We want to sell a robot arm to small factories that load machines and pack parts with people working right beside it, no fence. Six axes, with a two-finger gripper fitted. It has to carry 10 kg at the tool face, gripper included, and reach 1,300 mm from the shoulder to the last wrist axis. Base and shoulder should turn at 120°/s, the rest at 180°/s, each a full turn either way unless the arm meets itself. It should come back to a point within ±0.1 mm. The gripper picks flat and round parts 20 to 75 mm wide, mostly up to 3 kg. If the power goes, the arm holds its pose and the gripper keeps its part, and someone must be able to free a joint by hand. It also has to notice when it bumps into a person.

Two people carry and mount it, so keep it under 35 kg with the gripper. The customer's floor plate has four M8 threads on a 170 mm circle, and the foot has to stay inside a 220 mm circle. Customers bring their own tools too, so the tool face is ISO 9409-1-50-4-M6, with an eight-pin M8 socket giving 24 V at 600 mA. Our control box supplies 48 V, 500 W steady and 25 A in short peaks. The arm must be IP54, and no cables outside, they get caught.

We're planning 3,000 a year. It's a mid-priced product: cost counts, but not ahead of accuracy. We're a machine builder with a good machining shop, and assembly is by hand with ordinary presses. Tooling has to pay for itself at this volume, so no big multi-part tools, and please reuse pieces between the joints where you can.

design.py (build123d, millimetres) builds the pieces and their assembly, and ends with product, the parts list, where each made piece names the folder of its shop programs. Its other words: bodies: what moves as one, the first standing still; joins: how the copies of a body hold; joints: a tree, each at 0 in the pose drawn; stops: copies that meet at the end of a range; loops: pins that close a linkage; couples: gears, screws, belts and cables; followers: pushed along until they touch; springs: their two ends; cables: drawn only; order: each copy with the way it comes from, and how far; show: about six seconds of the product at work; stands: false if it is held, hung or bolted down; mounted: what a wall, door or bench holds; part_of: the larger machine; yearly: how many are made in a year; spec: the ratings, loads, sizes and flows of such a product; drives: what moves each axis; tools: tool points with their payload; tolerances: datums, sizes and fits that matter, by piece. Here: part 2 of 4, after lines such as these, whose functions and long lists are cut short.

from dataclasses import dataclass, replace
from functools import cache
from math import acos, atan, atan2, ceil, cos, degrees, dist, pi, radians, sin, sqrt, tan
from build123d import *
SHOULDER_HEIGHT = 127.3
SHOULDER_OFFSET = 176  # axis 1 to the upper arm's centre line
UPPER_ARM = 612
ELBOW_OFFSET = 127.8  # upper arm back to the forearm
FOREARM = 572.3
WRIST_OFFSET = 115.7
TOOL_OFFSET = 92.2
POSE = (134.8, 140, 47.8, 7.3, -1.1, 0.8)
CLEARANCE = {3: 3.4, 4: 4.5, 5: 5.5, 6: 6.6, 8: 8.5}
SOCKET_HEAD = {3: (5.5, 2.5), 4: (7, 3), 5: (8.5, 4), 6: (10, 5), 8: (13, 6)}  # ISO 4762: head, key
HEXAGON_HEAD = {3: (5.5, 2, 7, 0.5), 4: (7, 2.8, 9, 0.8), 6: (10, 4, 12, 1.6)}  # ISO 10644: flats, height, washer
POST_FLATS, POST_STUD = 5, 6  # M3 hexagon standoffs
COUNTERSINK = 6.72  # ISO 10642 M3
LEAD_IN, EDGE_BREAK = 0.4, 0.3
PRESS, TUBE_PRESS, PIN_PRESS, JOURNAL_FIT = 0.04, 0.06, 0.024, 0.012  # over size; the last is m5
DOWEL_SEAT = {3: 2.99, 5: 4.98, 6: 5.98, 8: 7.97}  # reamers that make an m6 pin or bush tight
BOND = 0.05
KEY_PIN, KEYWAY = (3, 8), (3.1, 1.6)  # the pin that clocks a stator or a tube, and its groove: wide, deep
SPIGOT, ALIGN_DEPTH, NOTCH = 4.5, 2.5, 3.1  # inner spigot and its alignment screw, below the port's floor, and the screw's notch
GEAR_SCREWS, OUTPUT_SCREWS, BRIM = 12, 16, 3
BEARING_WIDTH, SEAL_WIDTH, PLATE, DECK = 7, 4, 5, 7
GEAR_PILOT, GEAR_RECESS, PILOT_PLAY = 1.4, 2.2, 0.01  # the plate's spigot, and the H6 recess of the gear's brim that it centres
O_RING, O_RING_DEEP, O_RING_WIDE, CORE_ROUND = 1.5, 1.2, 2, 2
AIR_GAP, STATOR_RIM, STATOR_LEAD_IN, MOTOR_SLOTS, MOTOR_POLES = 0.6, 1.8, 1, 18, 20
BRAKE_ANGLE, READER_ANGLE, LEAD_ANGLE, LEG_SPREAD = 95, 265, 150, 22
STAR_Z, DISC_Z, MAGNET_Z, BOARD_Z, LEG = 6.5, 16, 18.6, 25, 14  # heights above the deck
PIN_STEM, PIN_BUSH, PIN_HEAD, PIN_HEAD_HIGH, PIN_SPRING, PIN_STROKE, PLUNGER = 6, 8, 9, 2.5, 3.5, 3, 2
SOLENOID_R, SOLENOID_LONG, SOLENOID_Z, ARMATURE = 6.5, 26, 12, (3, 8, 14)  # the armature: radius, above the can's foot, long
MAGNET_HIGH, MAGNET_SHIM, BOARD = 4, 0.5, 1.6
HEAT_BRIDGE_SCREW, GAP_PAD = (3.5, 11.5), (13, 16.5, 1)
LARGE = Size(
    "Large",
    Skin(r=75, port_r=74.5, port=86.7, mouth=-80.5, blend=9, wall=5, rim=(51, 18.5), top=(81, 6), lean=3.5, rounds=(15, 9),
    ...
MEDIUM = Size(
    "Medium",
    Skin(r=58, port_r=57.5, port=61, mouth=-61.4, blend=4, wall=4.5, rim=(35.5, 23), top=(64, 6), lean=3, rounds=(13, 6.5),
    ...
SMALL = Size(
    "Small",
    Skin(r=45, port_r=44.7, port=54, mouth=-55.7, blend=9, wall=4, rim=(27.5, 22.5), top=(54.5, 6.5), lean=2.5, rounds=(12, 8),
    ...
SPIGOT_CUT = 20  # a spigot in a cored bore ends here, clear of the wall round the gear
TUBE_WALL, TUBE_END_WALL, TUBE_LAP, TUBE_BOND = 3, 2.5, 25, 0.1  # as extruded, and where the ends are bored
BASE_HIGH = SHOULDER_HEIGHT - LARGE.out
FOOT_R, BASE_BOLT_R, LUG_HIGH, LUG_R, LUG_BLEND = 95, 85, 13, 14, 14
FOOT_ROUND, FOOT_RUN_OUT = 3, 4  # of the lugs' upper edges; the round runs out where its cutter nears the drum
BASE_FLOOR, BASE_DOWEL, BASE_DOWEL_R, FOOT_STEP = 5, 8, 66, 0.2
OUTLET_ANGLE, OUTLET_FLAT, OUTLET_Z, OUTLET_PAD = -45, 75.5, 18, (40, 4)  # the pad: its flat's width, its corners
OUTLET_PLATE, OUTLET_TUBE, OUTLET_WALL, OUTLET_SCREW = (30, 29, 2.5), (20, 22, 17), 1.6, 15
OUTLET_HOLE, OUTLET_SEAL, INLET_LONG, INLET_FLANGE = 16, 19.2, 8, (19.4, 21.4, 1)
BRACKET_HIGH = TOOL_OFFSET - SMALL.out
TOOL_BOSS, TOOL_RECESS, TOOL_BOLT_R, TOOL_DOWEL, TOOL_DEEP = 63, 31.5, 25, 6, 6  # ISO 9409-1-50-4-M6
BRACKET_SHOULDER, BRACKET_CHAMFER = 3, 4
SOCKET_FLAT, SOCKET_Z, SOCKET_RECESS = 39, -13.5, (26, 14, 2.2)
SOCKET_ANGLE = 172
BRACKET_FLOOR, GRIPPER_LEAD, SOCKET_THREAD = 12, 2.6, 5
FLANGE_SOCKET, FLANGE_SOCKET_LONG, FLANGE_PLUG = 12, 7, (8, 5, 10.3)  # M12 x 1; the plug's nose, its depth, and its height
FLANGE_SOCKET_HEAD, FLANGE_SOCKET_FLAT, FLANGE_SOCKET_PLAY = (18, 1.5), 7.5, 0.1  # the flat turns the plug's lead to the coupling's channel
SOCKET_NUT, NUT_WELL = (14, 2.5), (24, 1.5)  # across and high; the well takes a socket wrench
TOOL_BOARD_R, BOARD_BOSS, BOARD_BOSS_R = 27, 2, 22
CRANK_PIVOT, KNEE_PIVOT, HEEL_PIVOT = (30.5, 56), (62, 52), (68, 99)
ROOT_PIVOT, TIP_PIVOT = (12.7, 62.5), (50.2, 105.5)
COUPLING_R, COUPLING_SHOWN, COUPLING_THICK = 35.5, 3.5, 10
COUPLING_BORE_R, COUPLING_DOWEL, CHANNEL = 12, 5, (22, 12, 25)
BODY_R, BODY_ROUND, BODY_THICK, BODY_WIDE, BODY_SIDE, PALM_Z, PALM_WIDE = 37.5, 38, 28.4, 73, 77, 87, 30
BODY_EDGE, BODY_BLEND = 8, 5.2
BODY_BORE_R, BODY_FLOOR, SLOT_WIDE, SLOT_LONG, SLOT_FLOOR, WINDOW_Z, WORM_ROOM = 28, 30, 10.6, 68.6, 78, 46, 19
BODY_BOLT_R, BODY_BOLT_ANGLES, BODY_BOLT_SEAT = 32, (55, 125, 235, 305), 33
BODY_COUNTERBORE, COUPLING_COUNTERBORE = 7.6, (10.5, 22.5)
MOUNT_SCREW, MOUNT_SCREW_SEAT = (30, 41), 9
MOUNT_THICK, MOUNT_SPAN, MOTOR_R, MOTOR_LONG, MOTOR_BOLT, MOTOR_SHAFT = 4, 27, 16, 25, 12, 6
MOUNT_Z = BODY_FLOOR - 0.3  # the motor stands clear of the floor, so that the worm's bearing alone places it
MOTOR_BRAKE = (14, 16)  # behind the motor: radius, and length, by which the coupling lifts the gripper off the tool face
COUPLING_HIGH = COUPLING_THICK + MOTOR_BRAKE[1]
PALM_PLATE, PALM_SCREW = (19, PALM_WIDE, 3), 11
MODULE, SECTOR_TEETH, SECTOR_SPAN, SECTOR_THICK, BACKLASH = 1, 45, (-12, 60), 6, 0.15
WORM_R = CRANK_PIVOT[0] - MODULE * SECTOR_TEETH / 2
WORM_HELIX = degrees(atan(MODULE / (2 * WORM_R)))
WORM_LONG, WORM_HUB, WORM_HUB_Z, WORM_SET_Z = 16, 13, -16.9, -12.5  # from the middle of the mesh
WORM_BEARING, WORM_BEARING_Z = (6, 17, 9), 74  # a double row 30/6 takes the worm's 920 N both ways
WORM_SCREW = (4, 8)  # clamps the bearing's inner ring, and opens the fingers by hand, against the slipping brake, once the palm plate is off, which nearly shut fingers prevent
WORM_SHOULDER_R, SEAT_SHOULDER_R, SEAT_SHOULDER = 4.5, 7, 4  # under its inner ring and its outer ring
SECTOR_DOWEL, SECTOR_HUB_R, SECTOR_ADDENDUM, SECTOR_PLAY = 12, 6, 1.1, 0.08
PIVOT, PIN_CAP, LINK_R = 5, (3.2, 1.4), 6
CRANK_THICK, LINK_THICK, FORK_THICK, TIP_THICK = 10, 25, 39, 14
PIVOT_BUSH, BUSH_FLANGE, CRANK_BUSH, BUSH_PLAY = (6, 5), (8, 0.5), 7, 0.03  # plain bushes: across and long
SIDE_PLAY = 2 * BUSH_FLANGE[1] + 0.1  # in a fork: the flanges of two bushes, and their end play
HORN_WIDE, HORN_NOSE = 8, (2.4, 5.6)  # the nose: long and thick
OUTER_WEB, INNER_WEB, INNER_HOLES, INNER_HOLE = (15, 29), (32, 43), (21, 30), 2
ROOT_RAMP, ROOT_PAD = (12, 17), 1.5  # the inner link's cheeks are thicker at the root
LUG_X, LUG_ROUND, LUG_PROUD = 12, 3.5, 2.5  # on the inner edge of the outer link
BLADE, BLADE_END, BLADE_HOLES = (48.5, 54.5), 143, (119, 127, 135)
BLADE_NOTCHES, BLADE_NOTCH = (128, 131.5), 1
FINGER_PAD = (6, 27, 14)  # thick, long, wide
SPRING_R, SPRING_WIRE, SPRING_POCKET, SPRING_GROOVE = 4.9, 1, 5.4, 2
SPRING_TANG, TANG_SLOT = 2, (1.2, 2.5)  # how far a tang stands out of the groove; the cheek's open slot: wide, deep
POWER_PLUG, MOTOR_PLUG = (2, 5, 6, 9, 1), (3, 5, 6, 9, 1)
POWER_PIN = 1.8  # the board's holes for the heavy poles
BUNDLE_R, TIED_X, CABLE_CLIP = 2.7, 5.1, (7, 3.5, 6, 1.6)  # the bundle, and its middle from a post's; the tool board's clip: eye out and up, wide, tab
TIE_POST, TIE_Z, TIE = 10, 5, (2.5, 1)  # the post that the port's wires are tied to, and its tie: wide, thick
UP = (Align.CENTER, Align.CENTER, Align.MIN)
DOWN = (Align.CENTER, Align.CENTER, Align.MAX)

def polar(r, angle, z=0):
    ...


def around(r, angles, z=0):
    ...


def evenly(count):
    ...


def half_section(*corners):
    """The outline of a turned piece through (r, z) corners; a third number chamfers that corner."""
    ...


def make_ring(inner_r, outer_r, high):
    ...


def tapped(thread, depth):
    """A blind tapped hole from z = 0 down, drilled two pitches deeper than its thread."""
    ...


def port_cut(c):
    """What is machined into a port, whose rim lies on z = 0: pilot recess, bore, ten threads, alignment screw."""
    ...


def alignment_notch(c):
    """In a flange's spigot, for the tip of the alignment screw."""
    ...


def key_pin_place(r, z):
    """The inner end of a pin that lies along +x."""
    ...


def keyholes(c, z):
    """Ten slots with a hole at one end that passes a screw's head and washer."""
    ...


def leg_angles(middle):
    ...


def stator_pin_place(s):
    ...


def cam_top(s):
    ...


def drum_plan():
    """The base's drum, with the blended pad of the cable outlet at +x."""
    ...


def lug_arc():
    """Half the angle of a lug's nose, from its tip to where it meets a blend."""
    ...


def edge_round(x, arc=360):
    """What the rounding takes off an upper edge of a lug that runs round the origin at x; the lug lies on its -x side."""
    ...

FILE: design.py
def make_base():
    """The cable outlet is at +x."""
    r, c = LARGE.skin.r, LARGE.coupling
    with BuildPart() as base:
        with BuildSketch(Plane.XZ) as outline:
            Polygon((0, 0), (FOOT_R + 1, 0), (FOOT_R + 1, LUG_HIGH), (r, LUG_HIGH), (r, BASE_HIGH), (c.bore_r, BASE_HIGH),
                    (c.bore_r, BASE_FLOOR), (0, BASE_FLOOR), align=None)
            fillet(outline.vertices().sort_by_distance((r, LUG_HIGH))[0], FOOT_ROUND)
        revolve(axis=Axis.Z)
        with BuildSketch() as plan:
            Circle(r + FOOT_STEP)
            with PolarLocations(FOOT_R - LUG_R, 4, 45):
                Circle(LUG_R)
            fillet([v for v in plan.vertices() if abs(v.Y) > 1 and dist((v.X, v.Y), (0, 0)) < r + 1], LUG_BLEND)
        extrude(amount=BASE_HIGH, mode=Mode.INTERSECT)
        with PolarLocations(FOOT_R - LUG_R, 4, 45):
            with Locations([polar(LUG_R + FOOT_RUN_OUT, side * lug_arc()) for side in (1, -1)]):
                add(edge_round(-FOOT_RUN_OUT), mode=Mode.SUBTRACT)
            add(edge_round(LUG_R, 2 * lug_arc()), rotation=(0, 0, -lug_arc()), mode=Mode.SUBTRACT)
        with BuildSketch():
            add(drum_plan())
            Circle(r - 1, mode=Mode.SUBTRACT)
        extrude(amount=BASE_HIGH)
        chamfer(base.faces().sort_by(Axis.Z)[-1].outer_wire().edges(), EDGE_BREAK)
        with Locations((0, 0, BASE_HIGH)):
            add(port_cut(c), rotation=(0, 0, 180), mode=Mode.SUBTRACT)
        with PolarLocations(BASE_BOLT_R, 4, 45):
            Hole(CLEARANCE[8] / 2)
        with PolarLocations(BASE_DOWEL_R, 2, 90):
            Cylinder(BASE_DOWEL / 2, 9, align=UP, mode=Mode.SUBTRACT)
        with Locations(OUTLET):
            Cylinder(OUTLET_HOLE / 2, 20, align=DOWN, mode=Mode.SUBTRACT)
            Cylinder(OUTLET_SEAL / 2, O_RING_DEEP, align=DOWN, mode=Mode.SUBTRACT)
            with GridLocations(2 * OUTLET_SCREW, 0, 2, 1):
                add(tapped(3, 7), mode=Mode.SUBTRACT)
    return base.part


OUTLET = Pos(OUTLET_FLAT, 0, OUTLET_Z) * Plane.YZ.location


def outlet_way():
    wide, high, long = OUTLET_TUBE
    with BuildPart() as way:
        with BuildSketch():
            RectangleRounded(wide - 2 * OUTLET_WALL, high - 2 * OUTLET_WALL, 0.8)
        extrude(amount=long, taper=1)
        with BuildSketch():  # rebate that clamps the connector's flange on its O-ring
            RectangleRounded(*INLET_FLANGE[:2], 1.5)
        extrude(amount=INLET_FLANGE[2])
    return way.part


def make_cable_outlet():
    wide, high, long = OUTLET_TUBE
    with BuildPart() as outlet:
        with BuildSketch() as plate:
            x, y = OUTLET_PLATE[0] / 2 - 3, OUTLET_PLATE[1] / 2
            Polygon((x, y), (-x, y), (-OUTLET_SCREW - 6, 0), (-x, -y), (x, -y), (OUTLET_SCREW + 6, 0), align=None)
            fillet(plate.vertices(), 6)
        extrude(amount=OUTLET_PLATE[2])
        with BuildSketch():
            RectangleRounded(wide, high, 1.5)
        extrude(amount=long, taper=1)
        add(outlet_way(), mode=Mode.SUBTRACT)
        with GridLocations(2 * OUTLET_SCREW, 0, 2, 1):
            Hole(CLEARANCE[3] / 2)
    return outlet.part


def make_tube(r, length):
    """Extruded with a keyway inside; both ends are bored for their flanges"""
    bore, seat, deep = r - TUBE_WALL, r - TUBE_END_WALL, TUBE_LAP + 1
    with BuildPart() as tube:
        revolve(half_section((seat, 0, LEAD_IN), (r, 0), (r, length), (seat, length, LEAD_IN), (seat, length - deep),
                             (bore, length - deep - 1), (bore, deep + 1), (seat, deep)), Axis.Z)
        with Locations((bore, 0, 0)):
            Box(2 * KEYWAY[1], KEYWAY[0], length, align=UP, mode=Mode.SUBTRACT)
    return tube.part


def tube_pin_place(e):
    return key_pin_place(e.tube_r - TUBE_WALL + KEYWAY[1] - 0.1 - KEY_PIN[1], e.shoulder + TUBE_LAP - 5)


def make_tube_flange(e):
    c, lap_r, end = e.coupling, e.tube_r - TUBE_END_WALL - TUBE_BOND, e.shoulder + TUBE_LAP
    low, mouth_r = -c.recess - SPIGOT, c.spigot_r - 3
    inside = [(lap_r - 3.5, end), (lap_r - 3.5, e.shoulder + 4, 2), (e.bore_r, e.shoulder + 4, 1)] if lap_r - e.bore_r > 6 else [(e.bore_r, end, 1)]
    with BuildPart() as flange:
        revolve(half_section((e.bore_r, -c.recess), (mouth_r, -c.recess), (mouth_r, low), (c.spigot_r, low, LEAD_IN), (c.spigot_r, -c.recess),
                             (c.pilot_r - 0.04, -c.recess, LEAD_IN), (c.pilot_r - 0.04, e.plate), (c.neck_r, e.plate),
                             (c.neck_r, e.collar[0][1]), *e.collar, (lap_r, e.shoulder), (lap_r, end, 1), *inside), Axis.Z)
        extrude(keyholes(c, e.plate), -e.plate - c.recess, mode=Mode.SUBTRACT)
        extrude(alignment_notch(c), -SPIGOT, mode=Mode.SUBTRACT)
        if c.cored:
            with Locations((-SPIGOT_CUT, 0, -c.recess)):
                Box(c.spigot_r, 2 * c.spigot_r, SPIGOT, align=(Align.MAX, Align.CENTER, Align.MAX), mode=Mode.SUBTRACT)
        with Locations(tube_pin_place(e)):
            Cylinder(DOWEL_SEAT[KEY_PIN[0]] / 2, KEY_PIN[1], align=UP, mode=Mode.SUBTRACT)
    return flange.part


BRACKET_PORT = Pos(0, 0, -BRACKET_HIGH) * Rot(180, 0, 0)
SOCKET = Rot(0, 0, SOCKET_ANGLE) * Pos(SOCKET_FLAT, 0, SOCKET_Z) * Plane.YZ.location


def socket_head(z, play=0):
    """The head of the gripper's socket, with one flat at +x"""
    r = FLANGE_SOCKET_HEAD[0] / 2 + play
    with BuildSketch(Plane.XY.offset(z)) as head:
        Circle(r)
        with Locations((FLANGE_SOCKET_FLAT + play, 0)):
            Rectangle(r, 2 * r, align=(Align.MIN, Align.CENTER), mode=Mode.SUBTRACT)
        fillet(head.vertices(), 3.2 + play)
    return head.sketch


def make_tool_bracket():
    """The tool face is z = 0 and looks along +z; a sealed socket for the gripper lies flush and clocked in the floor of its recess"""
    r, c = SMALL.skin.r, SMALL.coupling
    hole_r, well_r, nut_seat = FLANGE_SOCKET / 2 + FLANGE_SOCKET_PLAY, NUT_WELL[0] / 2, NUT_WELL[1] - BRACKET_FLOOR
    with BuildPart() as bracket:
        revolve(half_section(
            (well_r, nut_seat), (hole_r, nut_seat), (hole_r, -TOOL_DEEP),
            (TOOL_RECESS / 2, -TOOL_DEEP), (TOOL_RECESS / 2, 0, LEAD_IN), (TOOL_BOSS / 2, 0, LEAD_IN),
            (TOOL_BOSS / 2, -BRACKET_SHOULDER), (r, -BRACKET_SHOULDER, BRACKET_CHAMFER), (r, -BRACKET_HIGH, EDGE_BREAK), (c.bore_r, -BRACKET_HIGH),
            (c.bore_r, -BRACKET_FLOOR), (well_r, -BRACKET_FLOOR)), Axis.Z)
        extrude(socket_head(-TOOL_DEEP, FLANGE_SOCKET_PLAY), -FLANGE_SOCKET_HEAD[1], mode=Mode.SUBTRACT)
        with Locations(BRACKET_PORT):
            add(port_cut(c), mode=Mode.SUBTRACT)
        with PolarLocations(TOOL_BOLT_R, 4, 45):
            add(tapped(6, 8), mode=Mode.SUBTRACT)
        with Locations((TOOL_BOLT_R, 0, 0)):
            Cylinder(TOOL_DOWEL / 2, TOOL_DEEP, align=DOWN, mode=Mode.SUBTRACT)  # H7
        with BuildSketch(Plane(SOCKET)):
            RectangleRounded(*SOCKET_RECESS)
        extrude(amount=10, mode=Mode.SUBTRACT)
        with Locations(polar(c.bore_r - 7.5, SOCKET_ANGLE, SOCKET_Z + 5)):  # well for the socket's lead
            Cylinder(7, 10, align=DOWN, mode=Mode.SUBTRACT)
        with Locations(SOCKET):
            Cylinder(4, 12, align=DOWN, mode=Mode.SUBTRACT)  # M8 x 1
        with Locations([p * Rot(180, 0, 0) for p in around(BOARD_BOSS_R, (90, 270), -BRACKET_FLOOR - BOARD_BOSS)]):  # bosses of the board
            Cylinder(3, BOARD_BOSS, align=DOWN)
            add(tapped(3, 5.5), mode=Mode.SUBTRACT)
    return bracket.part


def make_round_board(hole_r):
    """The tool board, and the gripper's board round its motor"""
    with BuildPart() as board:
        add(make_ring(hole_r, TOOL_BOARD_R, BOARD))
        with GridLocations(0, 2 * BOARD_BOSS_R, 1, 2):
            Hole(1.6)
    return board.part


def make_tool_board():
    with BuildPart() as board:
        add(make_round_board(FLANGE_SOCKET / 2))
        with Locations([TOOL_BOARD_PARTS["power"][1] * Pos(0, y) for y in poles_of(POWER_PLUG)]):
            Hole(POWER_PIN / 2)
    return board.part


# ================================================================ made pieces of the gripper
# The coupling stands on the tool face, z = 0; body and mount have their zero a brake's length above it. The fingers open along y.
def make_gripper_coupling():
    well_r, floor = MOTOR_R + 1, MOUNT_Z - MOTOR_LONG - 0.5  # room for the back of the motor and its brake
    with BuildPart() as coupling:
        revolve(half_section((COUPLING_BORE_R, -3, LEAD_IN), (TOOL_RECESS / 2 - 0.02, -3, LEAD_IN), (TOOL_RECESS / 2 - 0.02, 0),
                             (COUPLING_R - 0.03, 0, 1.5), (COUPLING_R - 0.03, COUPLING_HIGH, LEAD_IN), (well_r, COUPLING_HIGH, LEAD_IN),
                             (well_r, floor), (COUPLING_BORE_R, floor)), Axis.Z)
        with Locations((TOOL_BOLT_R, 0)):
            Cylinder(DOWEL_SEAT[TOOL_DOWEL] / 2, COUPLING_DOWEL, align=UP, mode=Mode.SUBTRACT)
        with Locations((0, 0, COUPLING_HIGH)):
            with PolarLocations(TOOL_BOLT_R, 4, 45):
                CounterBoreHole(CLEARANCE[6] / 2, COUPLING_COUNTERBORE[0] / 2, COUPLING_COUNTERBORE[1])
            with Locations(around(BODY_BOLT_R, BODY_BOLT_ANGLES)):
                add(tapped(4, 10), mode=Mode.SUBTRACT)
        with BuildSketch(Plane.XY.offset(COUPLING_HIGH)):  # channel for the lead
            with Locations((-CHANNEL[0] / 2, 0)):
                SlotCenterToCenter(*CHANNEL[:2])
        extrude(amount=-CHANNEL[2], mode=Mode.SUBTRACT)
    return coupling.part


def spring_seat(side, face):
    """Under a cheek of an inner link: the floor of a spring's groove round the boss of the pivot, looking out, with x away from the link."""
    hand = side * face
    return (Rot(0, 0, 90 - 90 * face) * Pos(BODY_THICK / 2 - SPRING_POCKET, hand * ROOT_PIVOT[0], ROOT_PIVOT[1]) * Plane.YZ.location
            * Rot(0, 0, 270 - hand * (90 - bearing_of(ROOT_PIVOT, TIP_PIVOT))))


def gripper_shell():
    """The outside of the gripper's body: a drum, and a rounded slab that narrows to the palm."""
    half = BODY_WIDE / 2
    with BuildPart() as shell:
        with BuildSketch(Plane.YZ) as outline:
            tip = PALM_Z + (PALM_Z - BODY_SIDE) * (PALM_WIDE / 2 + 2) / (half - PALM_WIDE / 2 - 2)
            Polygon((-half, BODY_FLOOR), (half, BODY_FLOOR), (half, BODY_SIDE), (0, tip), (-half, BODY_SIDE), align=None)
            fillet([v for v in outline.vertices() if v.Y > BODY_ROUND], 10)
        extrude(amount=BODY_THICK / 2, both=True)
        fillet([e for e in shell.edges() if abs(e.center().X) > 1 and e.center().Z > BODY_ROUND], BODY_EDGE)
        split(bisect_by=Plane.XY.offset(PALM_Z), keep=Keep.BOTTOM)
        with BuildSketch(Plane.XZ) as drum:
            Polygon((0, COUPLING_SHOWN), (BODY_R - 1, COUPLING_SHOWN), (BODY_R, COUPLING_SHOWN + 1), (BODY_R, BODY_ROUND), (0, BODY_ROUND), align=None)
            fillet(drum.vertices().group_by(Axis.X)[-1].sort_by(Axis.Y)[-1], 5)
        revolve(axis=Axis.Z)
        fillet([e for e in shell.edges(Select.NEW) if e.center().Z > BODY_FLOOR + 2], BODY_BLEND)
    return shell.part


def make_gripper_body():
    with BuildPart() as body:
        add(gripper_shell())
        revolve(half_section(
            (0, 0), (COUPLING_R, 0), (COUPLING_R, COUPLING_THICK), (BODY_BORE_R, COUPLING_THICK, LEAD_IN), (BODY_BORE_R, BODY_FLOOR),
            (WORM_ROOM / 2, BODY_FLOOR), (WORM_ROOM / 2, WORM_BEARING_Z - SEAT_SHOULDER), (SEAT_SHOULDER_R, WORM_BEARING_Z - SEAT_SHOULDER),
            (SEAT_SHOULDER_R, WORM_BEARING_Z), (WORM_BEARING[1] / 2, WORM_BEARING_Z), (WORM_BEARING[1] / 2, PALM_Z - LEAD_IN),
            (WORM_BEARING[1] / 2 + LEAD_IN, PALM_Z), (0, PALM_Z)), Axis.Z, mode=Mode.SUBTRACT)
        with BuildSketch(Plane.XY.offset(BODY_FLOOR)) as ledges:  # of the board
            Circle(BODY_BORE_R + 6)
            Circle(BODY_BORE_R, mode=Mode.SUBTRACT)
            with PolarLocations(BOARD_BOSS_R + 4, 2):
                SlotCenterToCenter(8, 6)
            fillet([v for v in ledges.vertices() if abs(dist((v.X, v.Y), (0, 0)) - BODY_BORE_R) < 0.01], 2.2)
        extrude(amount=-BOARD_BOSS)
        with Locations([p * Rot(180, 0, 0) for p in around(BOARD_BOSS_R, (0, 180), BODY_FLOOR - BOARD_BOSS)]):
            add(tapped(3, 5), mode=Mode.SUBTRACT)
        with BuildSketch():  # slot for the motor mount
            SlotOverall(SLOT_LONG, SLOT_WIDE, rotation=90)
        extrude(amount=WINDOW_Z + 4, mode=Mode.SUBTRACT)
        with BuildSketch(Plane.XZ):  # windows of the cranks
            with Locations((0, (WINDOW_Z + SLOT_FLOOR) / 2)):
                RectangleRounded(SLOT_WIDE, SLOT_FLOOR - WINDOW_Z, 3.2)
        extrude(amount=BODY_R, both=True, mode=Mode.SUBTRACT)
        with Locations(around(BODY_BOLT_R, BODY_BOLT_ANGLES, BODY_BOLT_SEAT)):
            Cylinder(CLEARANCE[4] / 2, BODY_BOLT_SEAT, align=DOWN, mode=Mode.SUBTRACT)
            Cylinder(BODY_COUNTERBORE / 2, 12, align=UP, mode=Mode.SUBTRACT)
        for side in (1, -1):
            with Locations(Plane.YZ.offset(BODY_THICK / 2)):
                with Locations((side * CRANK_PIVOT[0], CRANK_PIVOT[1])):  # from the rear
                    Cylinder(DOWEL_SEAT[PIVOT] / 2, BODY_THICK / 2 + 10.5, align=DOWN, mode=Mode.SUBTRACT)
                with Locations((side * ROOT_PIVOT[0], ROOT_PIVOT[1])):
                    Cylinder(DOWEL_SEAT[PIVOT] / 2, BODY_THICK, align=DOWN, mode=Mode.SUBTRACT)
            with Locations(spring_seat(side, 1), spring_seat(side, -1)):
                add(make_ring(SPRING_R - SPRING_GROOVE / 2, SPRING_R + SPRING_GROOVE / 2, SPRING_POCKET), mode=Mode.SUBTRACT)
                with Locations((SPRING_R, 0)):
                    Cylinder(TANG_SLOT[0] / 2, SPRING_TANG + 0.2, align=DOWN, mode=Mode.SUBTRACT)
            with Locations((0, side * PALM_SCREW, PALM_Z)):
                Cylinder(1.5, PALM_Z - SLOT_FLOOR, align=DOWN, mode=Mode.SUBTRACT)
        with Locations(mount_screw_seats()):
            Cylinder(CLEARANCE[3] / 2, MOUNT_SCREW_SEAT, align=DOWN, mode=Mode.SUBTRACT)
            Cylinder(3, 20, align=UP, mode=Mode.SUBTRACT)
    return body.part


def mount_screw_seats():
    return [Pos(face * MOUNT_SCREW_SEAT, side * MOUNT_SCREW[0], MOUNT_SCREW[1]) * Rot(0, face * 90, 0) for face in (1, -1) for side in (1, -1)]


def make_motor_mount():
    """A bridge that hangs the gear motor under the worm; it takes the motor's torque and no thrust"""
    with BuildPart() as mount:
        with BuildSketch(Plane.XY.offset(MOUNT_Z)):
            SlotOverall(SLOT_LONG - 0.2, SLOT_WIDE - 0.06, rotation=90)
        extrude(amount=MOUNT_SCREW[1] + 3.5 - MOUNT_Z)
        with Locations((0, 0, MOUNT_Z + MOUNT_THICK)):
            Box(SLOT_WIDE, 2 * MOUNT_SPAN, 20, align=UP, mode=Mode.SUBTRACT)
            Hole(4)
            with GridLocations(0, 2 * MOTOR_BOLT, 1, 2):
                Hole(CLEARANCE[3] / 2)
        with Locations(Plane.YZ):
            with Locations(MOUNT_SCREW, (-MOUNT_SCREW[0], MOUNT_SCREW[1])):
                Hole(1.5)
    return mount.part


def make_palm_plate():
    r, low = WORM_BEARING[1] / 2 - 0.05, WORM_BEARING_Z + WORM_BEARING[2] - PALM_Z
    with BuildPart() as plate:
        with BuildSketch():
            RectangleRounded(*PALM_PLATE[:2], 1)
        extrude(amount=PALM_PLATE[2])
        revolve(half_section((SEAT_SHOULDER_R, 0), (SEAT_SHOULDER_R, low), (r, low), (r, 0)), Axis.Z)  # clamps the worm's bearing
        with Locations((0, PALM_SCREW, PALM_PLATE[2]), (0, -PALM_SCREW, PALM_PLATE[2])):
            CounterSinkHole(CLEARANCE[3] / 2, COUNTERSINK / 2, counter_sink_angle=90)
    return plate.part


def worm_blank():
    tip, half, bearing = WORM_R + MODULE, WORM_LONG / 2, WORM_BEARING_Z - CRANK_PIVOT[1]
    journal, end = WORM_BEARING[0] / 2 + 0.003, bearing + WORM_BEARING[2] - 0.3
    with BuildPart() as blank:
        revolve(half_section(
            (0, -4), (MOTOR_SHAFT / 2, -4), (MOTOR_SHAFT / 2, WORM_HUB_Z), (WORM_HUB / 2, WORM_HUB_Z, LEAD_IN), (WORM_HUB / 2, -half),
            (tip, -half, 2.3), (tip, half, 2.3), (WORM_SHOULDER_R, half), (WORM_SHOULDER_R, bearing),
            (journal, bearing), (journal, end, LEAD_IN), (0, end)), Axis.Z)
        with Locations((0, 0, end)):
            add(tapped(*WORM_SCREW), mode=Mode.SUBTRACT)
    return blank.part


def make_worm():
    """One start, right-handed and self-locking; a groove is centred on z = 0 at +x"""
    lead, flank = pi * MODULE, tan(radians(20))
    root, out = -1.25 * MODULE, 1.2 * MODULE
    with BuildPart() as groove:
        with BuildLine():
            Helix(lead, lead, WORM_R)
        with BuildSketch(Plane.XZ):
            Polygon(*[(WORM_R + h, way * (lead / 4 + h * flank)) for h, way in ((root, -1), (out, -1), (out, 1), (root, 1))], align=None)
        sweep(is_frenet=True)
    with BuildPart() as worm:
        add(worm_blank(), rotation=(0, 0, 45))
        for turn in range(-4, 4):
            with Locations((0, 0, turn * lead)):
                add(groove.part, mode=Mode.SUBTRACT)
        with Locations(Pos(0, 0, WORM_SET_Z) * Rot(0, 90, 0)):
            Cylinder(1.5, WORM_HUB, align=UP, mode=Mode.SUBTRACT)
    return worm.part


def bearing_of(a, b):
    return degrees(atan2(b[1] - a[1], b[0] - a[0]))


def sector_blank(shift):
    """A fan about the crank's pivot that looks toward -x, with a tail that is pinned in the crank"""
    tip = MODULE * (SECTOR_TEETH / 2 + SECTOR_ADDENDUM)
    first, last = [180 - angle + shift * 360 / SECTOR_TEETH for angle in SECTOR_SPAN]
    with BuildPart() as blank:
        with BuildSketch() as outline:
            with BuildLine():
                Polyline(polar(tip, first), polar(SECTOR_HUB_R - 1, first + 30), (0, 0), polar(SECTOR_HUB_R - 1, last - 60), polar(tip, last))
                ThreePointArc(polar(tip, last), polar(tip, (first + last) / 2), polar(tip, first))
            make_face()
            Circle(SECTOR_HUB_R)
            with Locations(around(SECTOR_DOWEL / 2, [bearing_of(CRANK_PIVOT, KNEE_PIVOT)])):
                SlotCenterToCenter(SECTOR_DOWEL, 8)
            fillet([v for v in outline.vertices() if abs(dist((v.X, v.Y), (0, 0)) - SECTOR_HUB_R) < 0.01], 2.5)
        extrude(amount=SECTOR_THICK / 2, both=True)
        Hole(CRANK_BUSH / 2)
        with Locations(polar(SECTOR_DOWEL, bearing_of(CRANK_PIVOT, KNEE_PIVOT))):
            Hole(DOWEL_SEAT[3] / 2)
    return blank.part


def throat(z):
    """How far the worm's pitch cylinder falls back from a sector, at z from their middle plane."""
    return WORM_R - sqrt(WORM_R ** 2 - z ** 2)


def make_sector(shift):
    """Throated teeth that lie round the worm and touch it along a line; the two sectors face the worm half a tooth apart"""
    pitch_r, pressure = MODULE * SECTOR_TEETH / 2, radians(20)

    def flank(back):
        points = []
        for r in [pitch_r + back + height * MODULE for height in (-1.25, -0.5, 0.3, 1.2)]:
            roll, gap = acos(pitch_r * cos(pressure) / r), pi * MODULE / 2 + BACKLASH - 2 * back * tan(pressure)
            points.append((r, degrees(gap / (2 * pitch_r) + tan(roll) - roll - tan(pressure) + pressure)))
        return points

    with BuildPart() as gap:
        for z in [share * (SECTOR_THICK + 0.2) for share in (-0.5, -0.25, 0, 0.25, 0.5)]:
            twist = degrees(z * tan(radians(WORM_HELIX)) / pitch_r)
            with BuildSketch(Plane.XY.offset(z)):
                with BuildLine():
                    left, right = [Spline([polar(r, twist + side * a) for r, a in flank(throat(z))]) for side in (1, -1)]
                    Line(left @ 0, right @ 0)
                    Line(left @ 1, right @ 1)
                make_face()
        loft()
    with BuildPart() as sector:
        add(sector_blank(shift))
        with Locations(around(0, [180 + (k + 0.5 + shift) * 360 / SECTOR_TEETH for k in range(-8, 2)])):
            add(gap.part, mode=Mode.SUBTRACT)
    return sector.part

# Links lie along +x from their first pivot, with their pins along z.
def make_crank():
    long = dist(CRANK_PIVOT, KNEE_PIVOT)
    horn = Pos(long, 0) * Rot(0, 0, bearing_of(KNEE_PIVOT, HEEL_PIVOT) - bearing_of(CRANK_PIVOT, KNEE_PIVOT))
    end = OUTER_WEB[0] - HORN_NOSE[0]
    with BuildPart() as crank:
        with BuildSketch() as outline:
            with Locations((long / 2, 0)):
                SlotCenterToCenter(long, 2 * LINK_R)
            with Locations(horn):
                Polygon((0, -LINK_R), (end, -LINK_R), (end, HORN_WIDE), (0, HORN_WIDE), align=None)
            fillet([v for v in outline.vertices() if v.Y > LINK_R and v.X > long], 3)
            fillet([v for v in outline.vertices() if abs(v.Y - LINK_R) < 0.01 and 1 < v.X < long], 2.5)
        extrude(amount=CRANK_THICK / 2, both=True)
        with BuildSketch(Plane(horn)):  # its nose stops on the outer link's web
            Polygon((end, 3 - LINK_R), (OUTER_WEB[0], 3), (OUTER_WEB[0], HORN_WIDE), (end, HORN_WIDE), align=None)
        extrude(amount=HORN_NOSE[1] / 2, both=True)
        Box(2 * (SECTOR_DOWEL + 5), 4 * LINK_R, SECTOR_THICK + SECTOR_PLAY, mode=Mode.SUBTRACT)  # fork for the sector
        Hole(CRANK_BUSH / 2)
        with Locations((long, 0)):
            Hole(PIVOT_BUSH[0] / 2)
        with Locations((SECTOR_DOWEL, 0)):
            Hole(DOWEL_SEAT[3] / 2)
    return crank.part


def make_outer_link():
    long = dist(KNEE_PIVOT, HEEL_PIVOT)
    with BuildPart() as link:
        with BuildSketch() as outline:
            with Locations((long / 2, 0)):
                SlotCenterToCenter(long, 2 * LINK_R)
            with Locations((LUG_X, LINK_R + LUG_PROUD - LUG_ROUND)):
                Circle(LUG_ROUND)
            fillet([v for v in outline.vertices() if abs(v.Y - LINK_R) < 0.01 and 1 < v.X < long - 1], 3.2)
        extrude(amount=LINK_THICK / 2, both=True)
        with BuildSketch(Plane.XZ):
            RectangleRounded(2 * OUTER_WEB[0], CRANK_THICK + SIDE_PLAY, 2.2)
            with Locations((long, 0)):
                RectangleRounded(2 * (long - OUTER_WEB[1]), TIP_THICK + SIDE_PLAY, 3.2)
        extrude(amount=LINK_R + LUG_PROUD, both=True, mode=Mode.SUBTRACT)
        with Locations((0, 0), (long, 0)):
            Hole(PIVOT / 2)
    return link.part


def make_inner_link():
    long = dist(ROOT_PIVOT, TIP_PIVOT)
    root, cheek = FORK_THICK / 2, FORK_THICK / 2 - ROOT_PAD
    side = [(-LINK_R, root), (ROOT_RAMP[0], root), (ROOT_RAMP[1], cheek), (INNER_WEB[0] + 4, cheek),
            (INNER_WEB[1], LINK_THICK / 2), (long + LINK_R, LINK_THICK / 2)]
    with BuildPart() as link:
        with BuildSketch(Plane.XZ) as plan:
            Polygon(*[(x, -z) for x, z in side], *side[::-1], align=None)
            fillet([v for v in plan.vertices() if 0 < v.X < long], 4)
            RectangleRounded(2 * INNER_WEB[0], BODY_THICK + SIDE_PLAY, 3.2, mode=Mode.SUBTRACT)
            with Locations((long, 0)):
                RectangleRounded(2 * (long - INNER_WEB[1]), TIP_THICK + SIDE_PLAY, 3.2, mode=Mode.SUBTRACT)
        extrude(amount=LINK_R, both=True)
        with BuildSketch():
            with Locations((long / 2, 0)):
                SlotCenterToCenter(long, 2 * LINK_R)
        extrude(amount=FORK_THICK, both=True, mode=Mode.INTERSECT)
        Hole(PIVOT_BUSH[0] / 2)
        with Locations((long, 0)):
            Hole(PIVOT / 2)
        with Locations([(x, 0) for x in INNER_HOLES]):
            Hole(INNER_HOLE / 2)
        with BuildSketch(Plane.YZ.offset(TANG_SLOT[0] / 2 - SPRING_R)):  # open at the end of each cheek, so that it slides onto a spring's tang
            SlotOverall(BODY_THICK + SIDE_PLAY + 2 * TANG_SLOT[1], TANG_SLOT[0], rotation=90)
        extrude(amount=-LINK_R, mode=Mode.SUBTRACT)
    return link.part


def make_fingertip():
    """About the pivot of the inner link, with the blade along +y."""
    heel = Vector(HEEL_PIVOT) - Vector(TIP_PIVOT)
    inner, outer, end = BLADE[0] - TIP_PIVOT[0], BLADE[1] - TIP_PIVOT[0], BLADE_END - TIP_PIVOT[1]
    with BuildPart() as tip:
        with BuildSketch() as outline:
            SlotCenterPoint(heel / 2, heel, 2 * LINK_R - 1)
            Polygon((inner, 0), (outer, 0), (outer, end - 5), (outer - 1.5, end), (inner, end), align=None)
            fillet([v for v in outline.vertices() if 0 < v.Y < 8 and min(abs(v.X - inner), abs(v.X - outer)) < 0.01], 3.2)
        extrude(amount=TIP_THICK / 2, both=True)
        with Locations((0, 0), heel):
            Hole(PIVOT_BUSH[0] / 2)
        with Locations(Plane.YZ.offset(outer)):
            with Locations([(z - TIP_PIVOT[1], 0) for z in BLADE_HOLES[::2]]):
                CounterSinkHole(1.6, 2.8, 6.5, counter_sink_angle=90)
            with Locations((BLADE_HOLES[1] - TIP_PIVOT[1], 0)):
                Hole(1.25, 6.5)
        with Locations([(0, z - TIP_PIVOT[1], side * TIP_THICK / 2) for z in BLADE_NOTCHES for side in (1, -1)]):
            Box(TIP_THICK, BLADE_NOTCH, BLADE_NOTCH, mode=Mode.SUBTRACT)
    return tip.part


def make_finger_pad():
    """Its back, x = 0, is glued to the fingertip's blade, whose end is y = 0."""
    with BuildPart() as pad:
        Box(*FINGER_PAD, align=(Align.MAX, Align.MAX, Align.CENTER))
    return pad.part


def make_pivot_pin():
    """Tight in the cheek under its head and running in the rest; the underside of the head is z = 0."""
    tight, free, end = PIVOT / 2 + PIN_PRESS / 2, PIVOT / 2 - 0.01, -LINK_THICK - 1
    with BuildPart() as pin:
        revolve(half_section((0, PIN_CAP[1]), (*PIN_CAP, 0.3), (PIN_CAP[0], 0), (tight, 0), (tight, -4.5), (free, -5), (free, end, LEAD_IN), (0, end)), Axis.Z)
    return pin.part


# ================================================================ bought pieces
@cache
def make_socket_screw(thread, length):
    head, key = SOCKET_HEAD[thread]
    with BuildPart() as screw:
        revolve(half_section((0, -length), (thread / 2, -length), (thread / 2, 0), (head / 2, 0), (head / 2, thread, thread / 10), (0, thread)), Axis.Z)
        extrude(hexagon(key, thread), -0.55 * thread, mode=Mode.SUBTRACT)
    return screw.part


def make_anchor_screw():
    return make_socket_screw(8, LUG_HIGH)


def hexagon(flats, z):
    with BuildSketch(Plane.XY.offset(z)) as outline:
        RegularPolygon(flats / 2, 6, major_radius=False, rotation=30)
    return outline.sketch


@cache
def make_button_screw(length):
    """ISO 7380 M3."""
    with BuildPart() as screw:
        with BuildSketch(Plane.XZ):
            with BuildLine():
                Polyline((1.3, 1.65), (0, 1.65), (0, -length), (1.5, -length), (1.5, 0), (2.85, 0), (2.85, 0.3))
                RadiusArc((1.3, 1.65), (2.85, 0.3), 3)
            make_face()
        revolve(axis=Axis.Z)
        extrude(hexagon(2, 1.65), -1.1, mode=Mode.SUBTRACT)
    return screw.part


def make_countersunk_screw(length):
    """ISO 10642 M3, with the top of its head on z = 0."""
    with BuildPart() as screw:
        revolve(half_section((0, 0), (COUNTERSINK / 2, 0), (1.5, 1.5 - COUNTERSINK / 2), (1.5, -length), (0, -length)), Axis.Z)
        extrude(hexagon(2, 0), -1.2, mode=Mode.SUBTRACT)
    return screw.part


def make_set_screw():
    """ISO 4026 M3 x 4."""
    with BuildPart() as screw:
        Cylinder(1.5, 4, align=DOWN)
        extrude(hexagon(1.5, 0), -1.5, mode=Mode.SUBTRACT)
    return screw.part


@cache
def make_flange_screw(thread, length):
    """A hexagon screw whose captive washer bears on z = 0."""
    flats, high, washer, thick = HEXAGON_HEAD[thread]
    with BuildPart() as screw:
        Cylinder(thread / 2, length - thick, align=DOWN)
        Cylinder(washer / 2, thick, align=UP)
        extrude(hexagon(flats, thick), high)
    return screw.part


@cache
def make_post(length):
    with BuildPart() as post:
        extrude(hexagon(POST_FLATS, 0), length)
        Cylinder(1.5, POST_STUD, align=DOWN)
        with Locations((0, 0, length)):
            Cylinder(1.5, 7, align=DOWN, mode=Mode.SUBTRACT)
    return post.part


@cache
def make_dowel(d, length):
    with BuildPart() as dowel:
        Cylinder(d / 2, length, align=UP)
        chamfer(dowel.edges().filter_by(GeomType.CIRCLE), 0.3)
    return dowel.part


def make_pull_dowel(d, length):
    """DIN 7979 D: the thread in its outer end draws it out of a blind hole."""
    with BuildPart() as dowel:
        add(make_dowel(d, length))
        Cylinder(1.5, 6, align=UP, mode=Mode.SUBTRACT)
    return dowel.part


def ball_track(bore_r, outer_r, wide, rows, play=0):
    with BuildSketch(Plane.XZ) as track:
        with Locations(((bore_r + outer_r) / 2, wide / 2)):
            with GridLocations(0, 0.4 * wide, 1, rows):
                Circle(0.28 * (outer_r - bore_r) + play)
    return track.sketch


def make_inner_ring(bore_r, outer_r, wide=BEARING_WIDTH, rows=1):
    with BuildPart() as ring:
        add(make_ring(bore_r, bore_r + 0.32 * (outer_r - bore_r), wide))
        revolve(ball_track(bore_r, outer_r, wide, rows, 0.03), Axis.Z, mode=Mode.SUBTRACT)
    return ring.part


def make_outer_ring(bore_r, outer_r, wide=BEARING_WIDTH, rows=1):
    """With its two shields, and the room that the balls sweep"""
    inner, lip = bore_r + 0.32 * (outer_r - bore_r) + 0.1, outer_r - 0.32 * (outer_r - bore_r)
    with BuildPart() as ring:
        revolve(half_section((lip, 0), (outer_r, 0, 0.3), (outer_r, wide, 0.3), (lip, wide)), Axis.Z)
        revolve(ball_track(bore_r, outer_r, wide, rows), Axis.Z)
        with Locations((0, 0, 0.4), (0, 0, wide - 0.7)):
            add(make_ring(inner, lip + 0.1, 0.3))
    return ring.part


def make_circlip(c):
    """Sprung into its groove, with its gap at -y."""
    across, rim = c.gap / 2 + 2, c.groove_r + c.lug
    with BuildPart() as clip:
        with BuildSketch():
            with Locations((0, 0.2 * c.back)):
                Circle(c.groove_r + 0.8 * c.back)
            Rectangle(c.gap + 8, rim + 1, align=(Align.CENTER, Align.MAX))
            Circle(rim, mode=Mode.INTERSECT)
            Circle(c.groove_r, mode=Mode.SUBTRACT)
            Rectangle(c.gap, rim + 1, align=(Align.CENTER, Align.MAX), mode=Mode.SUBTRACT)
            with Locations((across, 2.6 - rim), (-across, 2.6 - rim)):
                Circle(1, mode=Mode.SUBTRACT)
        extrude(amount=c.thick)
    return clip.part


def make_flange_socket():
    """Its face is z = 0; the plug of its tail passes the hole and the nut. The gasket under its head is not drawn"""
    (nose, deep, _), r = FLANGE_PLUG, FLANGE_SOCKET / 2
    with BuildPart() as socket:
        Cylinder(r, FLANGE_SOCKET_LONG, align=DOWN)
        extrude(socket_head(0), -FLANGE_SOCKET_HEAD[1])
        revolve(half_section((0, -deep), (nose / 2, -deep), (nose / 2, -LEAD_IN), (nose / 2 + LEAD_IN, 0), (0, 0)), Axis.Z, mode=Mode.SUBTRACT)
    return socket.part


def make_socket_nut():
    with BuildPart() as nut:
        extrude(hexagon(SOCKET_NUT[0], 0), SOCKET_NUT[1])
        Hole(FLANGE_SOCKET / 2)
    return nut.part


def make_flange_plug():
    """Moulded on the gripper's lead, which leaves it to the side."""
    nose, deep, high = FLANGE_PLUG
    with BuildPart() as plug:
        revolve(half_section((0, 0.2 - deep), (nose / 2, 0.2 - deep, LEAD_IN), (nose / 2, 0), (FLANGE_SOCKET / 2, 0),
                             (FLANGE_SOCKET / 2, high), (0, high)), Axis.Z)
    return plug.part


def make_gap_pad():
    """Drawn as squeezed"""
    with BuildPart() as pad:
        Box(*GAP_PAD, align=(Align.MIN, Align.CENTER, Align.MAX))
    return pad.part


def make_lip_seal(bore_r, outer_r):
    """Drawn as fitted; as sold, its rubber skin is over size and its lip under"""
    with BuildPart() as seal:
        revolve(half_section((outer_r, 0), (outer_r, SEAL_WIDTH), (outer_r - 1, SEAL_WIDTH), (outer_r - 1, 1), (bore_r + 1.5, 1),
                             (bore_r + 1, 3.4), (bore_r, 3), (bore_r + 0.7, 0)), Axis.Z)
    return seal.part


def make_cable_guard(s):
    r = s.tube_bore_r - BOND / 2
    with BuildPart() as guard:
        revolve(half_section((r - 0.8, -6), (r, -6), (r, 0), (s.magnet_seat_r, 0), (s.magnet_seat_r, 1), (r - 0.8, 1, 0.6)), Axis.Z)
    return guard.part


def make_cable_tie():
    """Drawn tight round a post and the three wires at its +x flat, with its tail cut off."""
    corner_r = POST_FLATS / sqrt(3)
    with BuildPart() as tie:
        with BuildSketch():
            with Locations((TIED_X / 2, 0)):
                SlotCenterToCenter(TIED_X, 2 * (corner_r + TIE[1]))
                with Locations((0, -corner_r - 2)):
                    Rectangle(4, 3)
                SlotCenterToCenter(TIED_X, 2 * corner_r, mode=Mode.SUBTRACT)
        extrude(amount=TIE[0] / 2, both=True)
    return tie.part


def make_cable_clip():
    """A P-clip, drawn shut on the three wires; its screw is at the origin and its eye lies along y."""
    reach, high, wide, tab = CABLE_CLIP
    with BuildPart() as clip:
        with BuildSketch(Plane.XZ):
            Polygon((-wide / 2, 0), (reach, 0), (reach, tab), (-wide / 2, tab), align=None)
            with Locations((reach, high)):
                Circle(high)
                Circle(BUNDLE_R, mode=Mode.SUBTRACT)
        extrude(amount=wide / 2, both=True)
        Hole(1.6)
    return clip.part


def make_o_ring(bore_r):
    with BuildPart() as ring:
        Torus(bore_r + O_RING / 2, O_RING / 2)
    return ring.part


def spline_r(s):
    return round(s.gear * 1.27, 1)


def roller_z(s):
    return s.seat - BRIM - (s.gear_grip - BRIM) / 2


def raceway(s, play):
    reach = s.roller * sin(pi / 4) + play
    return half_section((s.roller_r - reach, roller_z(s)), (s.roller_r, roller_z(s) - reach), (s.roller_r + reach, roller_z(s)), (s.roller_r, roller_z(s) + reach))


def make_flexspline(s):
    """A thin hat whose brim is screwed to the housing; its 200 teeth are not drawn"""
    r, low = spline_r(s), s.gear_face + 2
    with BuildPart() as hat:
        revolve(half_section((r - 0.6, low), (r + 0.3, low), (r + 0.3, cam_top(s)), (r, cam_top(s) + 1), (r, s.seat - BRIM),
                             (s.gear_r - 0.02, s.seat - BRIM), (s.gear_r - 0.02, s.seat, LEAD_IN), (s.gear_pilot_r, s.seat, 0.2),
                             (s.gear_pilot_r, s.seat - GEAR_RECESS), (r - 0.6, s.seat - GEAR_RECESS)), Axis.Z)
        with Locations((0, 0, s.seat - O_RING_DEEP)):
            add(make_ring(s.o_ring_r, s.o_ring_r + O_RING_WIDE, O_RING_DEEP), mode=Mode.SUBTRACT)
        with Locations(around(s.gear_bolt_r, evenly(GEAR_SCREWS), s.seat)):
            Hole(CLEARANCE[s.gear_thread] / 2)
    return hat.part


def make_gear_outer_ring(s):
    with BuildPart() as ring:
        with Locations((0, 0, s.seat - s.gear_grip)):
            add(make_ring(s.brim_r, s.gear_r - 0.02, s.gear_grip - BRIM))
        revolve(raceway(s, 0.1), Axis.Z, mode=Mode.SUBTRACT)
        with Locations(around(s.gear_bolt_r, evenly(GEAR_SCREWS), s.seat)):
            Hole(CLEARANCE[s.gear_thread] / 2)
    return ring.part


def make_crossed_rollers(s):
    """The room that the rollers sweep"""
    with BuildPart() as rollers:
        revolve(raceway(s, 0.07), Axis.Z)
    return rollers.part


def make_gear_output_ring(s):
    """The rigid ring with its 202 teeth, which are not drawn, and the inner ring of the output bearing"""
    with BuildPart() as ring:
        with Locations((0, 0, s.gear_face)):
            add(make_ring(spline_r(s) + 0.4, s.roller_r - 0.3, s.gear_length - BRIM - 1))
        revolve(raceway(s, 0.1), Axis.Z, mode=Mode.SUBTRACT)
        with Locations(around(s.output_bolt_r, evenly(OUTPUT_SCREWS), s.gear_face)):
            Cylinder(s.gear_thread / 2, 2 * s.gear_thread + 2, align=UP, mode=Mode.SUBTRACT)
    return ring.part


def make_wave_generator(s):
    """The oval cam with its thin ball bearing, drawn round"""
    r, low, top = spline_r(s) - 0.65, s.gear_face + 2, cam_top(s)
    with BuildPart() as cam:
        revolve(half_section((s.nose_r, low), (r, low), (r, top), (r - 1.2, top), (r - 1.2, top - 1), (0.8 * r, top - 1), (0.8 * r, top),
                             (0.68 * r, top), (0.68 * r, low + 3), (s.nose_r + 3, low + 3), (s.nose_r + 3, top), (s.nose_r, top)), Axis.Z)
    return cam.part


def make_stator(s):
    with BuildPart() as stack:
        r = s.stator_r - BOND / 2
        revolve(half_section((s.gap_r, 0), (r, 0), (r, s.stack, 0.3), (s.gap_r, s.stack)), Axis.Z)
        with Locations((s.stator_r, 0, 0)):
            Box(2 * KEYWAY[1], KEYWAY[0], s.stack, align=UP, mode=Mode.SUBTRACT)
        with PolarLocations(s.gap_r, MOTOR_SLOTS):
            Box(2.4, 1.2, s.stack, align=UP, mode=Mode.SUBTRACT)
    return stack.part


def make_windings(s):
    inner, outer = s.gap_r + 1.3, s.stator_r - STATOR_RIM
    with BuildPart() as windings:
        for foot, end in ((0, -s.overhang), (s.stack, s.stack + s.overhang)):
            revolve(half_section((inner, foot), (outer, foot), (outer, end, 1.2), (inner, end, 1.2)), Axis.Z)
    return windings.part


def make_rotor(s):
    with BuildPart() as rotor:
        with Locations((0, 0, -2)):
            add(make_ring(s.rotor_bore_r, s.gap_r - AIR_GAP, s.stack + 4))
            with PolarLocations(s.gap_r - AIR_GAP, MOTOR_POLES):
                Box(4, 0.5, s.stack + 4, align=UP, mode=Mode.SUBTRACT)
    return rotor.part


def bridge(d):
    """Two legs and the plate between them, on which a solenoid or an encoder's reader stands over +x."""
    feet = [polar(d.post_r, angle) for angle in leg_angles(0)]
    with BuildPart() as frame:
        with Locations(feet):
            Cylinder(2.75, LEG, align=UP)
        with BuildSketch(Plane.XY.offset(LEG)):
            SlotCenterPoint((feet[0][0], 0), feet[0][:2], 6)
        extrude(amount=-2)
        with Locations(feet):
            Hole(CLEARANCE[3] / 2)
    return frame.part


def make_solenoid(d):
    """A tubular can on a bridge; its coil and the cone of its pole are not drawn"""
    r, low, long = ARMATURE
    with BuildPart() as solenoid:
        add(bridge(d))
        with Locations((d.pin_r, 0, SOLENOID_Z)):
            Cylinder(SOLENOID_R, SOLENOID_LONG, align=UP)
            Hole(PLUNGER / 2 + 0.06)
        with Locations((d.pin_r, 0, SOLENOID_Z + low)):
            Cylinder(r + 0.1, long + PIN_STROKE, align=UP, mode=Mode.SUBTRACT)
    return solenoid.part


def make_brake_bush():
    with BuildPart() as bush:
        revolve(half_section((PIN_STEM / 2, 0), (PIN_BUSH / 2, 0, LEAD_IN), (PIN_BUSH / 2, DECK), (PIN_STEM / 2, DECK, 0.3)), Axis.Z)
    return bush.part


def make_plunger():
    """Drawn switched on, against its own stop. Its tip only bears on the brake pin; its upper end is the button that frees the joint by hand."""
    (r, low, long), tip = ARMATURE, PIN_SPRING + PIN_HEAD_HIGH
    with BuildPart() as plunger:
        with Locations((0, 0, tip)):
            Cylinder(PLUNGER / 2, SOLENOID_Z + SOLENOID_LONG + 0.5 - tip, align=UP)
        with Locations((0, 0, SOLENOID_Z + low)):
            Cylinder(r, long, align=UP)
    return plunger.part


def make_motor_reader(d):
    with BuildPart() as reader:
        add(bridge(d))
        with BuildSketch(Plane.XZ):
            Polygon((d.disc_r + 2, LEG - 1), (d.post_r + 1, LEG - 1), (d.post_r + 1, DISC_Z + 7), (d.disc_r - 3.2, DISC_Z + 7),
                    (d.disc_r - 3.2, DISC_Z + 2), (d.disc_r + 2, DISC_Z + 2), align=None)
        extrude(amount=5, both=True)
    return reader.part


def make_output_reader():
    with BuildPart() as reader:
        Box(5, 6, 2, align=UP)
    return reader.part


def poles_of(plug):
    return [(k - (plug[0] - 1) / 2) * plug[1] for k in range(plug[0])]


def plug_width(plug):
    return max(plug[0] * plug[1], (plug[0] - 1) * plug[1] + 4)


@cache
def make_connector(plug):
    """A board socket with its plug pushed in from above; the wires leave along x, and a rib keys it.
    Each heavy wire has a plug of its own, which passes the cable tubes and the deck."""
    _, pitch, deep, high, _ = plug
    with BuildPart() as connector:
        Box(deep, plug_width(plug), 3, align=UP)
        if plug in (POWER_PLUG, MOTOR_PLUG):
            with Locations([(0, y) for y in poles_of(plug)]):
                Box(deep - 0.8, pitch - 0.8, high, align=UP)
        else:
            Box(deep - 0.8, plug_width(plug) - 0.8, high, align=UP)
        with Locations((0, plug_width(plug) / 2 - 0.4, 0)):
            Box(1.2, 0.8, high - 1, align=UP)
    return connector.part


def make_base_connector():
    with BuildPart() as insert:
        with BuildSketch():
            RectangleRounded(INLET_FLANGE[0] - 0.3, INLET_FLANGE[1] - 0.3, 1.5)
        extrude(amount=INLET_FLANGE[2])
        with BuildSketch():
            RectangleRounded(*[side - 2 * OUTLET_WALL - 0.5 for side in OUTLET_TUBE[:2]], 0.8)
        extrude(amount=INLET_LONG)
        with Locations((0, 0, INLET_LONG)):
            with GridLocations(5, 7, 3, 2):
                Cylinder(1, 5, align=UP)
    return insert.part


def make_tool_socket():
    """M8 panel connector, IEC 61076-2-104."""
    with BuildPart() as socket:
        Cylinder(4, SOCKET_THREAD, align=DOWN)
        Cylinder(4.5, 1, align=UP)
        Cylinder(4, 7, align=UP)
    return socket.part


def make_socket_cap():
    with BuildPart() as cap:
        revolve(half_section((4, 1), (4.5, 1), (4.5, 8.5, 0.6), (0, 8.5), (0, 7.5), (4, 7.5)), Axis.Z)
    return cap.part


def make_gear_motor():
    """Its face lies on z = 0 and looks along +z."""
    with BuildPart() as motor:
        Cylinder(MOTOR_R, MOTOR_LONG, align=DOWN)
        with Locations((0, 0, -MOTOR_LONG)):
            Cylinder(*MOTOR_BRAKE, align=DOWN)
        Cylinder(3.98, 2, align=UP)
        Cylinder(MOTOR_SHAFT / 2 + 0.03, 12, mode=Mode.SUBTRACT)
        with GridLocations(0, 2 * MOTOR_BOLT, 1, 2):
            Cylinder(1.5, 5, align=DOWN, mode=Mode.SUBTRACT)
    return motor.part


def make_gear_motor_shaft():
    with BuildPart() as shaft:
        with Locations((0, 0, -5.9)):
            Cylinder(MOTOR_SHAFT / 2 - 0.01, 25, align=UP)
        with Locations((MOTOR_SHAFT / 2 - 0.5, 0, 8)):  # flat for the set screw
            Box(2, MOTOR_SHAFT, 20, align=(Align.MIN, Align.CENTER, Align.MIN), mode=Mode.SUBTRACT)
    return shaft.part


def make_finger_spring():
    """A torsion spring with a tang along its axis at each end; the coils are drawn as a plain ring, wound up as in the open finger"""
    with BuildPart() as spring:
        add(make_ring(SPRING_R - SPRING_WIRE / 2 - 0.05, SPRING_R + SPRING_WIRE / 2 + 0.05, SPRING_POCKET - 0.2))
        with Locations((SPRING_R, 0, -SPRING_TANG)):
            Cylinder(SPRING_WIRE / 2, SPRING_POCKET + 2 * SPRING_TANG, align=UP)
    return spring.part


def make_pivot_bush():
    """The underside of its flange is z = 0; its bore is drawn as it is once pressed in."""
    bore_r, r, low = (PIVOT + BUSH_PLAY) / 2, (PIVOT_BUSH[0] + PRESS) / 2, BUSH_FLANGE[1] - PIVOT_BUSH[1]
    with BuildPart() as bush:
        revolve(half_section((bore_r, low), (r, low, 0.3), (r, 0), (BUSH_FLANGE[0] / 2, 0), (BUSH_FLANGE[0] / 2, BUSH_FLANGE[1], 0.2),
                             (bore_r, BUSH_FLANGE[1], 0.3)), Axis.Z)
    return bush.part


def make_crank_bush():
    bore_r, r, half = (PIVOT + BUSH_PLAY) / 2, (CRANK_BUSH + PIN_PRESS) / 2, CRANK_THICK / 2
    with BuildPart() as bush:
        revolve(half_section((bore_r, -half, 0.2), (r, -half, LEAD_IN), (r, half, LEAD_IN), (bore_r, half, 0.2)), Axis.Z)
    return bush.part


# ================================================================ where everything stands
NEXT_AXIS = Rot(0, 90, 0) * Rot(0, 0, 180)  # from an output to the module whose port it carries
BASE = Rot(0, 0, OUTLET_ANGLE)
J1 = Pos(0, 0, SHOULDER_HEIGHT) * Rot(0, 0, POSE[0])
J2 = J1 * Pos(SHOULDER_OFFSET, 0, 0) * Rot(0, 90, 0) * Rot(0, 0, 90 + POSE[1])
J3 = J2 * Pos(UPPER_ARM, 0, 0) * Rot(0, 0, 180)
ELBOW = J3 * Pos(0, 0, -ELBOW_OFFSET) * Rot(180, 0, 0) * Rot(0, 0, -POSE[2])
J4 = ELBOW * Pos(FOREARM, 0, 0) * Rot(0, 0, 180)
J5 = J4 * Pos(0, 0, -WRIST_OFFSET) * Rot(0, 0, POSE[3]) * NEXT_AXIS
J6 = J5 * Pos(0, 0, -WRIST_OFFSET) * Rot(0, 0, POSE[4] - 90) * NEXT_AXIS
TOOL = J6 * Pos(0, 0, -TOOL_OFFSET) * Rot(0, 0, POSE[5]) * Rot(180, 0, 0)
FLIP = Rot(180, 0, 0)

PLACES, BOARDS, BODIES = {}, {}, {"base": []}
JOINS, JOINTS, COUPLES, FOLLOWERS, DRIVES, STOPS, LOOPS, SPRINGS, CABLES, ORDER = [], [], [], [], [], [], [], [], [], []


def point(frame, *local):
    return [round(v, 4) for v in (frame * Pos(*local)).position]


def way(frame, *local):
    return [round(v, 7) for v in (frame * Pos(*local)).position - frame.position]


def fit(piece, body, frame, places=(Pos(),)):
    """Adds copies of a piece to a body, and gives their names."""
    copies = PLACES.setdefault(piece, [])
    names = [f"{piece}-{len(copies) + k + 1}" for k in range(len(places))]
    copies += [frame * place for place in places]
    BODIES.setdefault(body, []).extend(names)
    return names


def join(copies, to, how):
    JOINS.extend([copy, to[0], how] for copy in copies)
    return copies


def put(copies, frame, travel, along=(0, 0, 1)):
    """A step of the assembly; with a negative travel the copies come from the other side."""
    return {"put": copies, "from": way(frame, *[v if travel > 0 else -v for v in along]), "travel": abs(travel)}


def group(name, first, *steps):
    ORDER.append({"group": name, "steps": [{"put": first}, *steps]})
    return ["@" + name]


def hinge(name, on, moves, frame, **more):
    JOINTS.append({"name": name, "type": "hinge", "on": on, "moves": moves, "at": point(frame, 0, 0, 0), "axis": way(frame, 0, 0, 1), **more})


def at(z):
    return [Pos(0, 0, z)]


# ---------------------------------------------------------------- joint modules
# Steady torque: the motor's times 101 at 70 %, or the gear's average limit if that is less; peak torque; degrees a second.
# Level and fully loaded, the arm asks 250 N m of the shoulder, 115 of the elbow and 19 of the first wrist.
RATING = {LARGE: (281, 330, 120), MEDIUM: (127, 150, 180), SMALL: (35, 56, 180)}
# N on the brake's star, which then slips at 2.9, 1.35 and 0.48 N m; driven back through the gear that is 420, 195 and 69 N m, under the gears' peaks.
SLIP_FORCE = {LARGE: 520, MEDIUM: 280, SMALL: 120}
GEAR_SCREW = {LARGE: 40, MEDIUM: 30, SMALL: 25}
OUTPUT_SCREW = {LARGE: 20, MEDIUM: 16, SMALL: 12}
HEXAGON_SCREWS = {"Large flange screw": (6, 20), "Large tube screw": (6, 16), "Medium flange screw": (4, 16),
                  "Medium tube screw": (4, 12), "Small flange screw": (3, 10), "Worm screw": WORM_SCREW}
BRAKE_PLUG_ANGLE, READER_PLUG_ANGLE, SHAFT_PLUGS = 72, 240, Rot(0, 0, 50)


def shaft_plug_x(d, power):
    return -d.hole_r - 6 if power else d.hole_r + 5.5


def board_parts(d):
    """The connectors of a drive board: piece, and place on top of the board, where a finger reaches them once the cap is off."""
    return {
        "shaft power": ("Power connector", SHAFT_PLUGS * Pos(shaft_plug_x(d, True), 0, BOARD)),
        "shaft bus": ("Bus connector", SHAFT_PLUGS * Pos(shaft_plug_x(d, False), 0, BOARD)),
        "port power": ("Power connector", Pos(d.board_r - 7, 4.5, BOARD)),
        "port bus": ("Bus connector", Pos(d.board_r - 6.25, -5.5, BOARD)),
        "motor": ("Motor connector", around(d.motor_plug_r, [LEAD_ANGLE], BOARD)[0]),
        "brake": ("Signal connector", around(d.rim_plug_r, [BRAKE_PLUG_ANGLE], BOARD)[0]),
        "encoder": ("Wide connector", around(d.rim_plug_r, [READER_PLUG_ANGLE], BOARD)[0]),
    }


def output_reader_place(d):
    return Rot(0, 0, 90) * Pos(d.hole_r + 3.5, 0, 0) * FLIP


def fit_motor(name, s, frame, housing, body, rotor):
    """Stator, rotor shaft and bearing plate, all from the output end; gives the steps, the shaft and the motor."""
    size, travel = s.name + " ", s.skin.mouth - s.deck - 30
    key = join(fit("Key pin", body, frame * stator_pin_place(s)), housing, "press")
    stator = join(fit(size + "stator", body, frame, at(s.stack_low)), housing, "glue")
    windings = fit(size + "windings", body, frame, at(s.stack_low))
    shim = fit(size + "bearing shim", body, frame, at(s.rear_bearing + BEARING_WIDTH))
    shaft = fit(size + "motor shaft", rotor, frame)
    magnets = join(fit(size + "rotor", rotor, frame, at(s.stack_low)), shaft, "glue")
    seats = at(s.front_bearing) + at(s.rear_bearing)
    inner = join(fit(size + "bearing inner ring", rotor, frame, seats), shaft, "press")
    outer = fit(size + "bearing outer ring", body, frame, seats)
    plate = join(fit(size + "bearing plate", body, frame, at(s.seat)), housing, "press")
    seal = join(fit(size + "motor seal", body, frame, [Pos(0, 0, s.front_bearing - 1) * FLIP]), plate, "press")
    return [
        put(key, frame, s.skin.port, (1, 0, 0)), put(stator + windings, frame, travel), put(shim, frame, travel),
        put(group(name + " shaft", shaft, put(magnets, frame, 90), put([inner[0], outer[0]], frame, -60), put([inner[1], outer[1]], frame, 40)), frame, travel),
        put(group(name + " plate", plate, put(seal, frame, 20)), frame, -70),
    ], shaft, stator + magnets
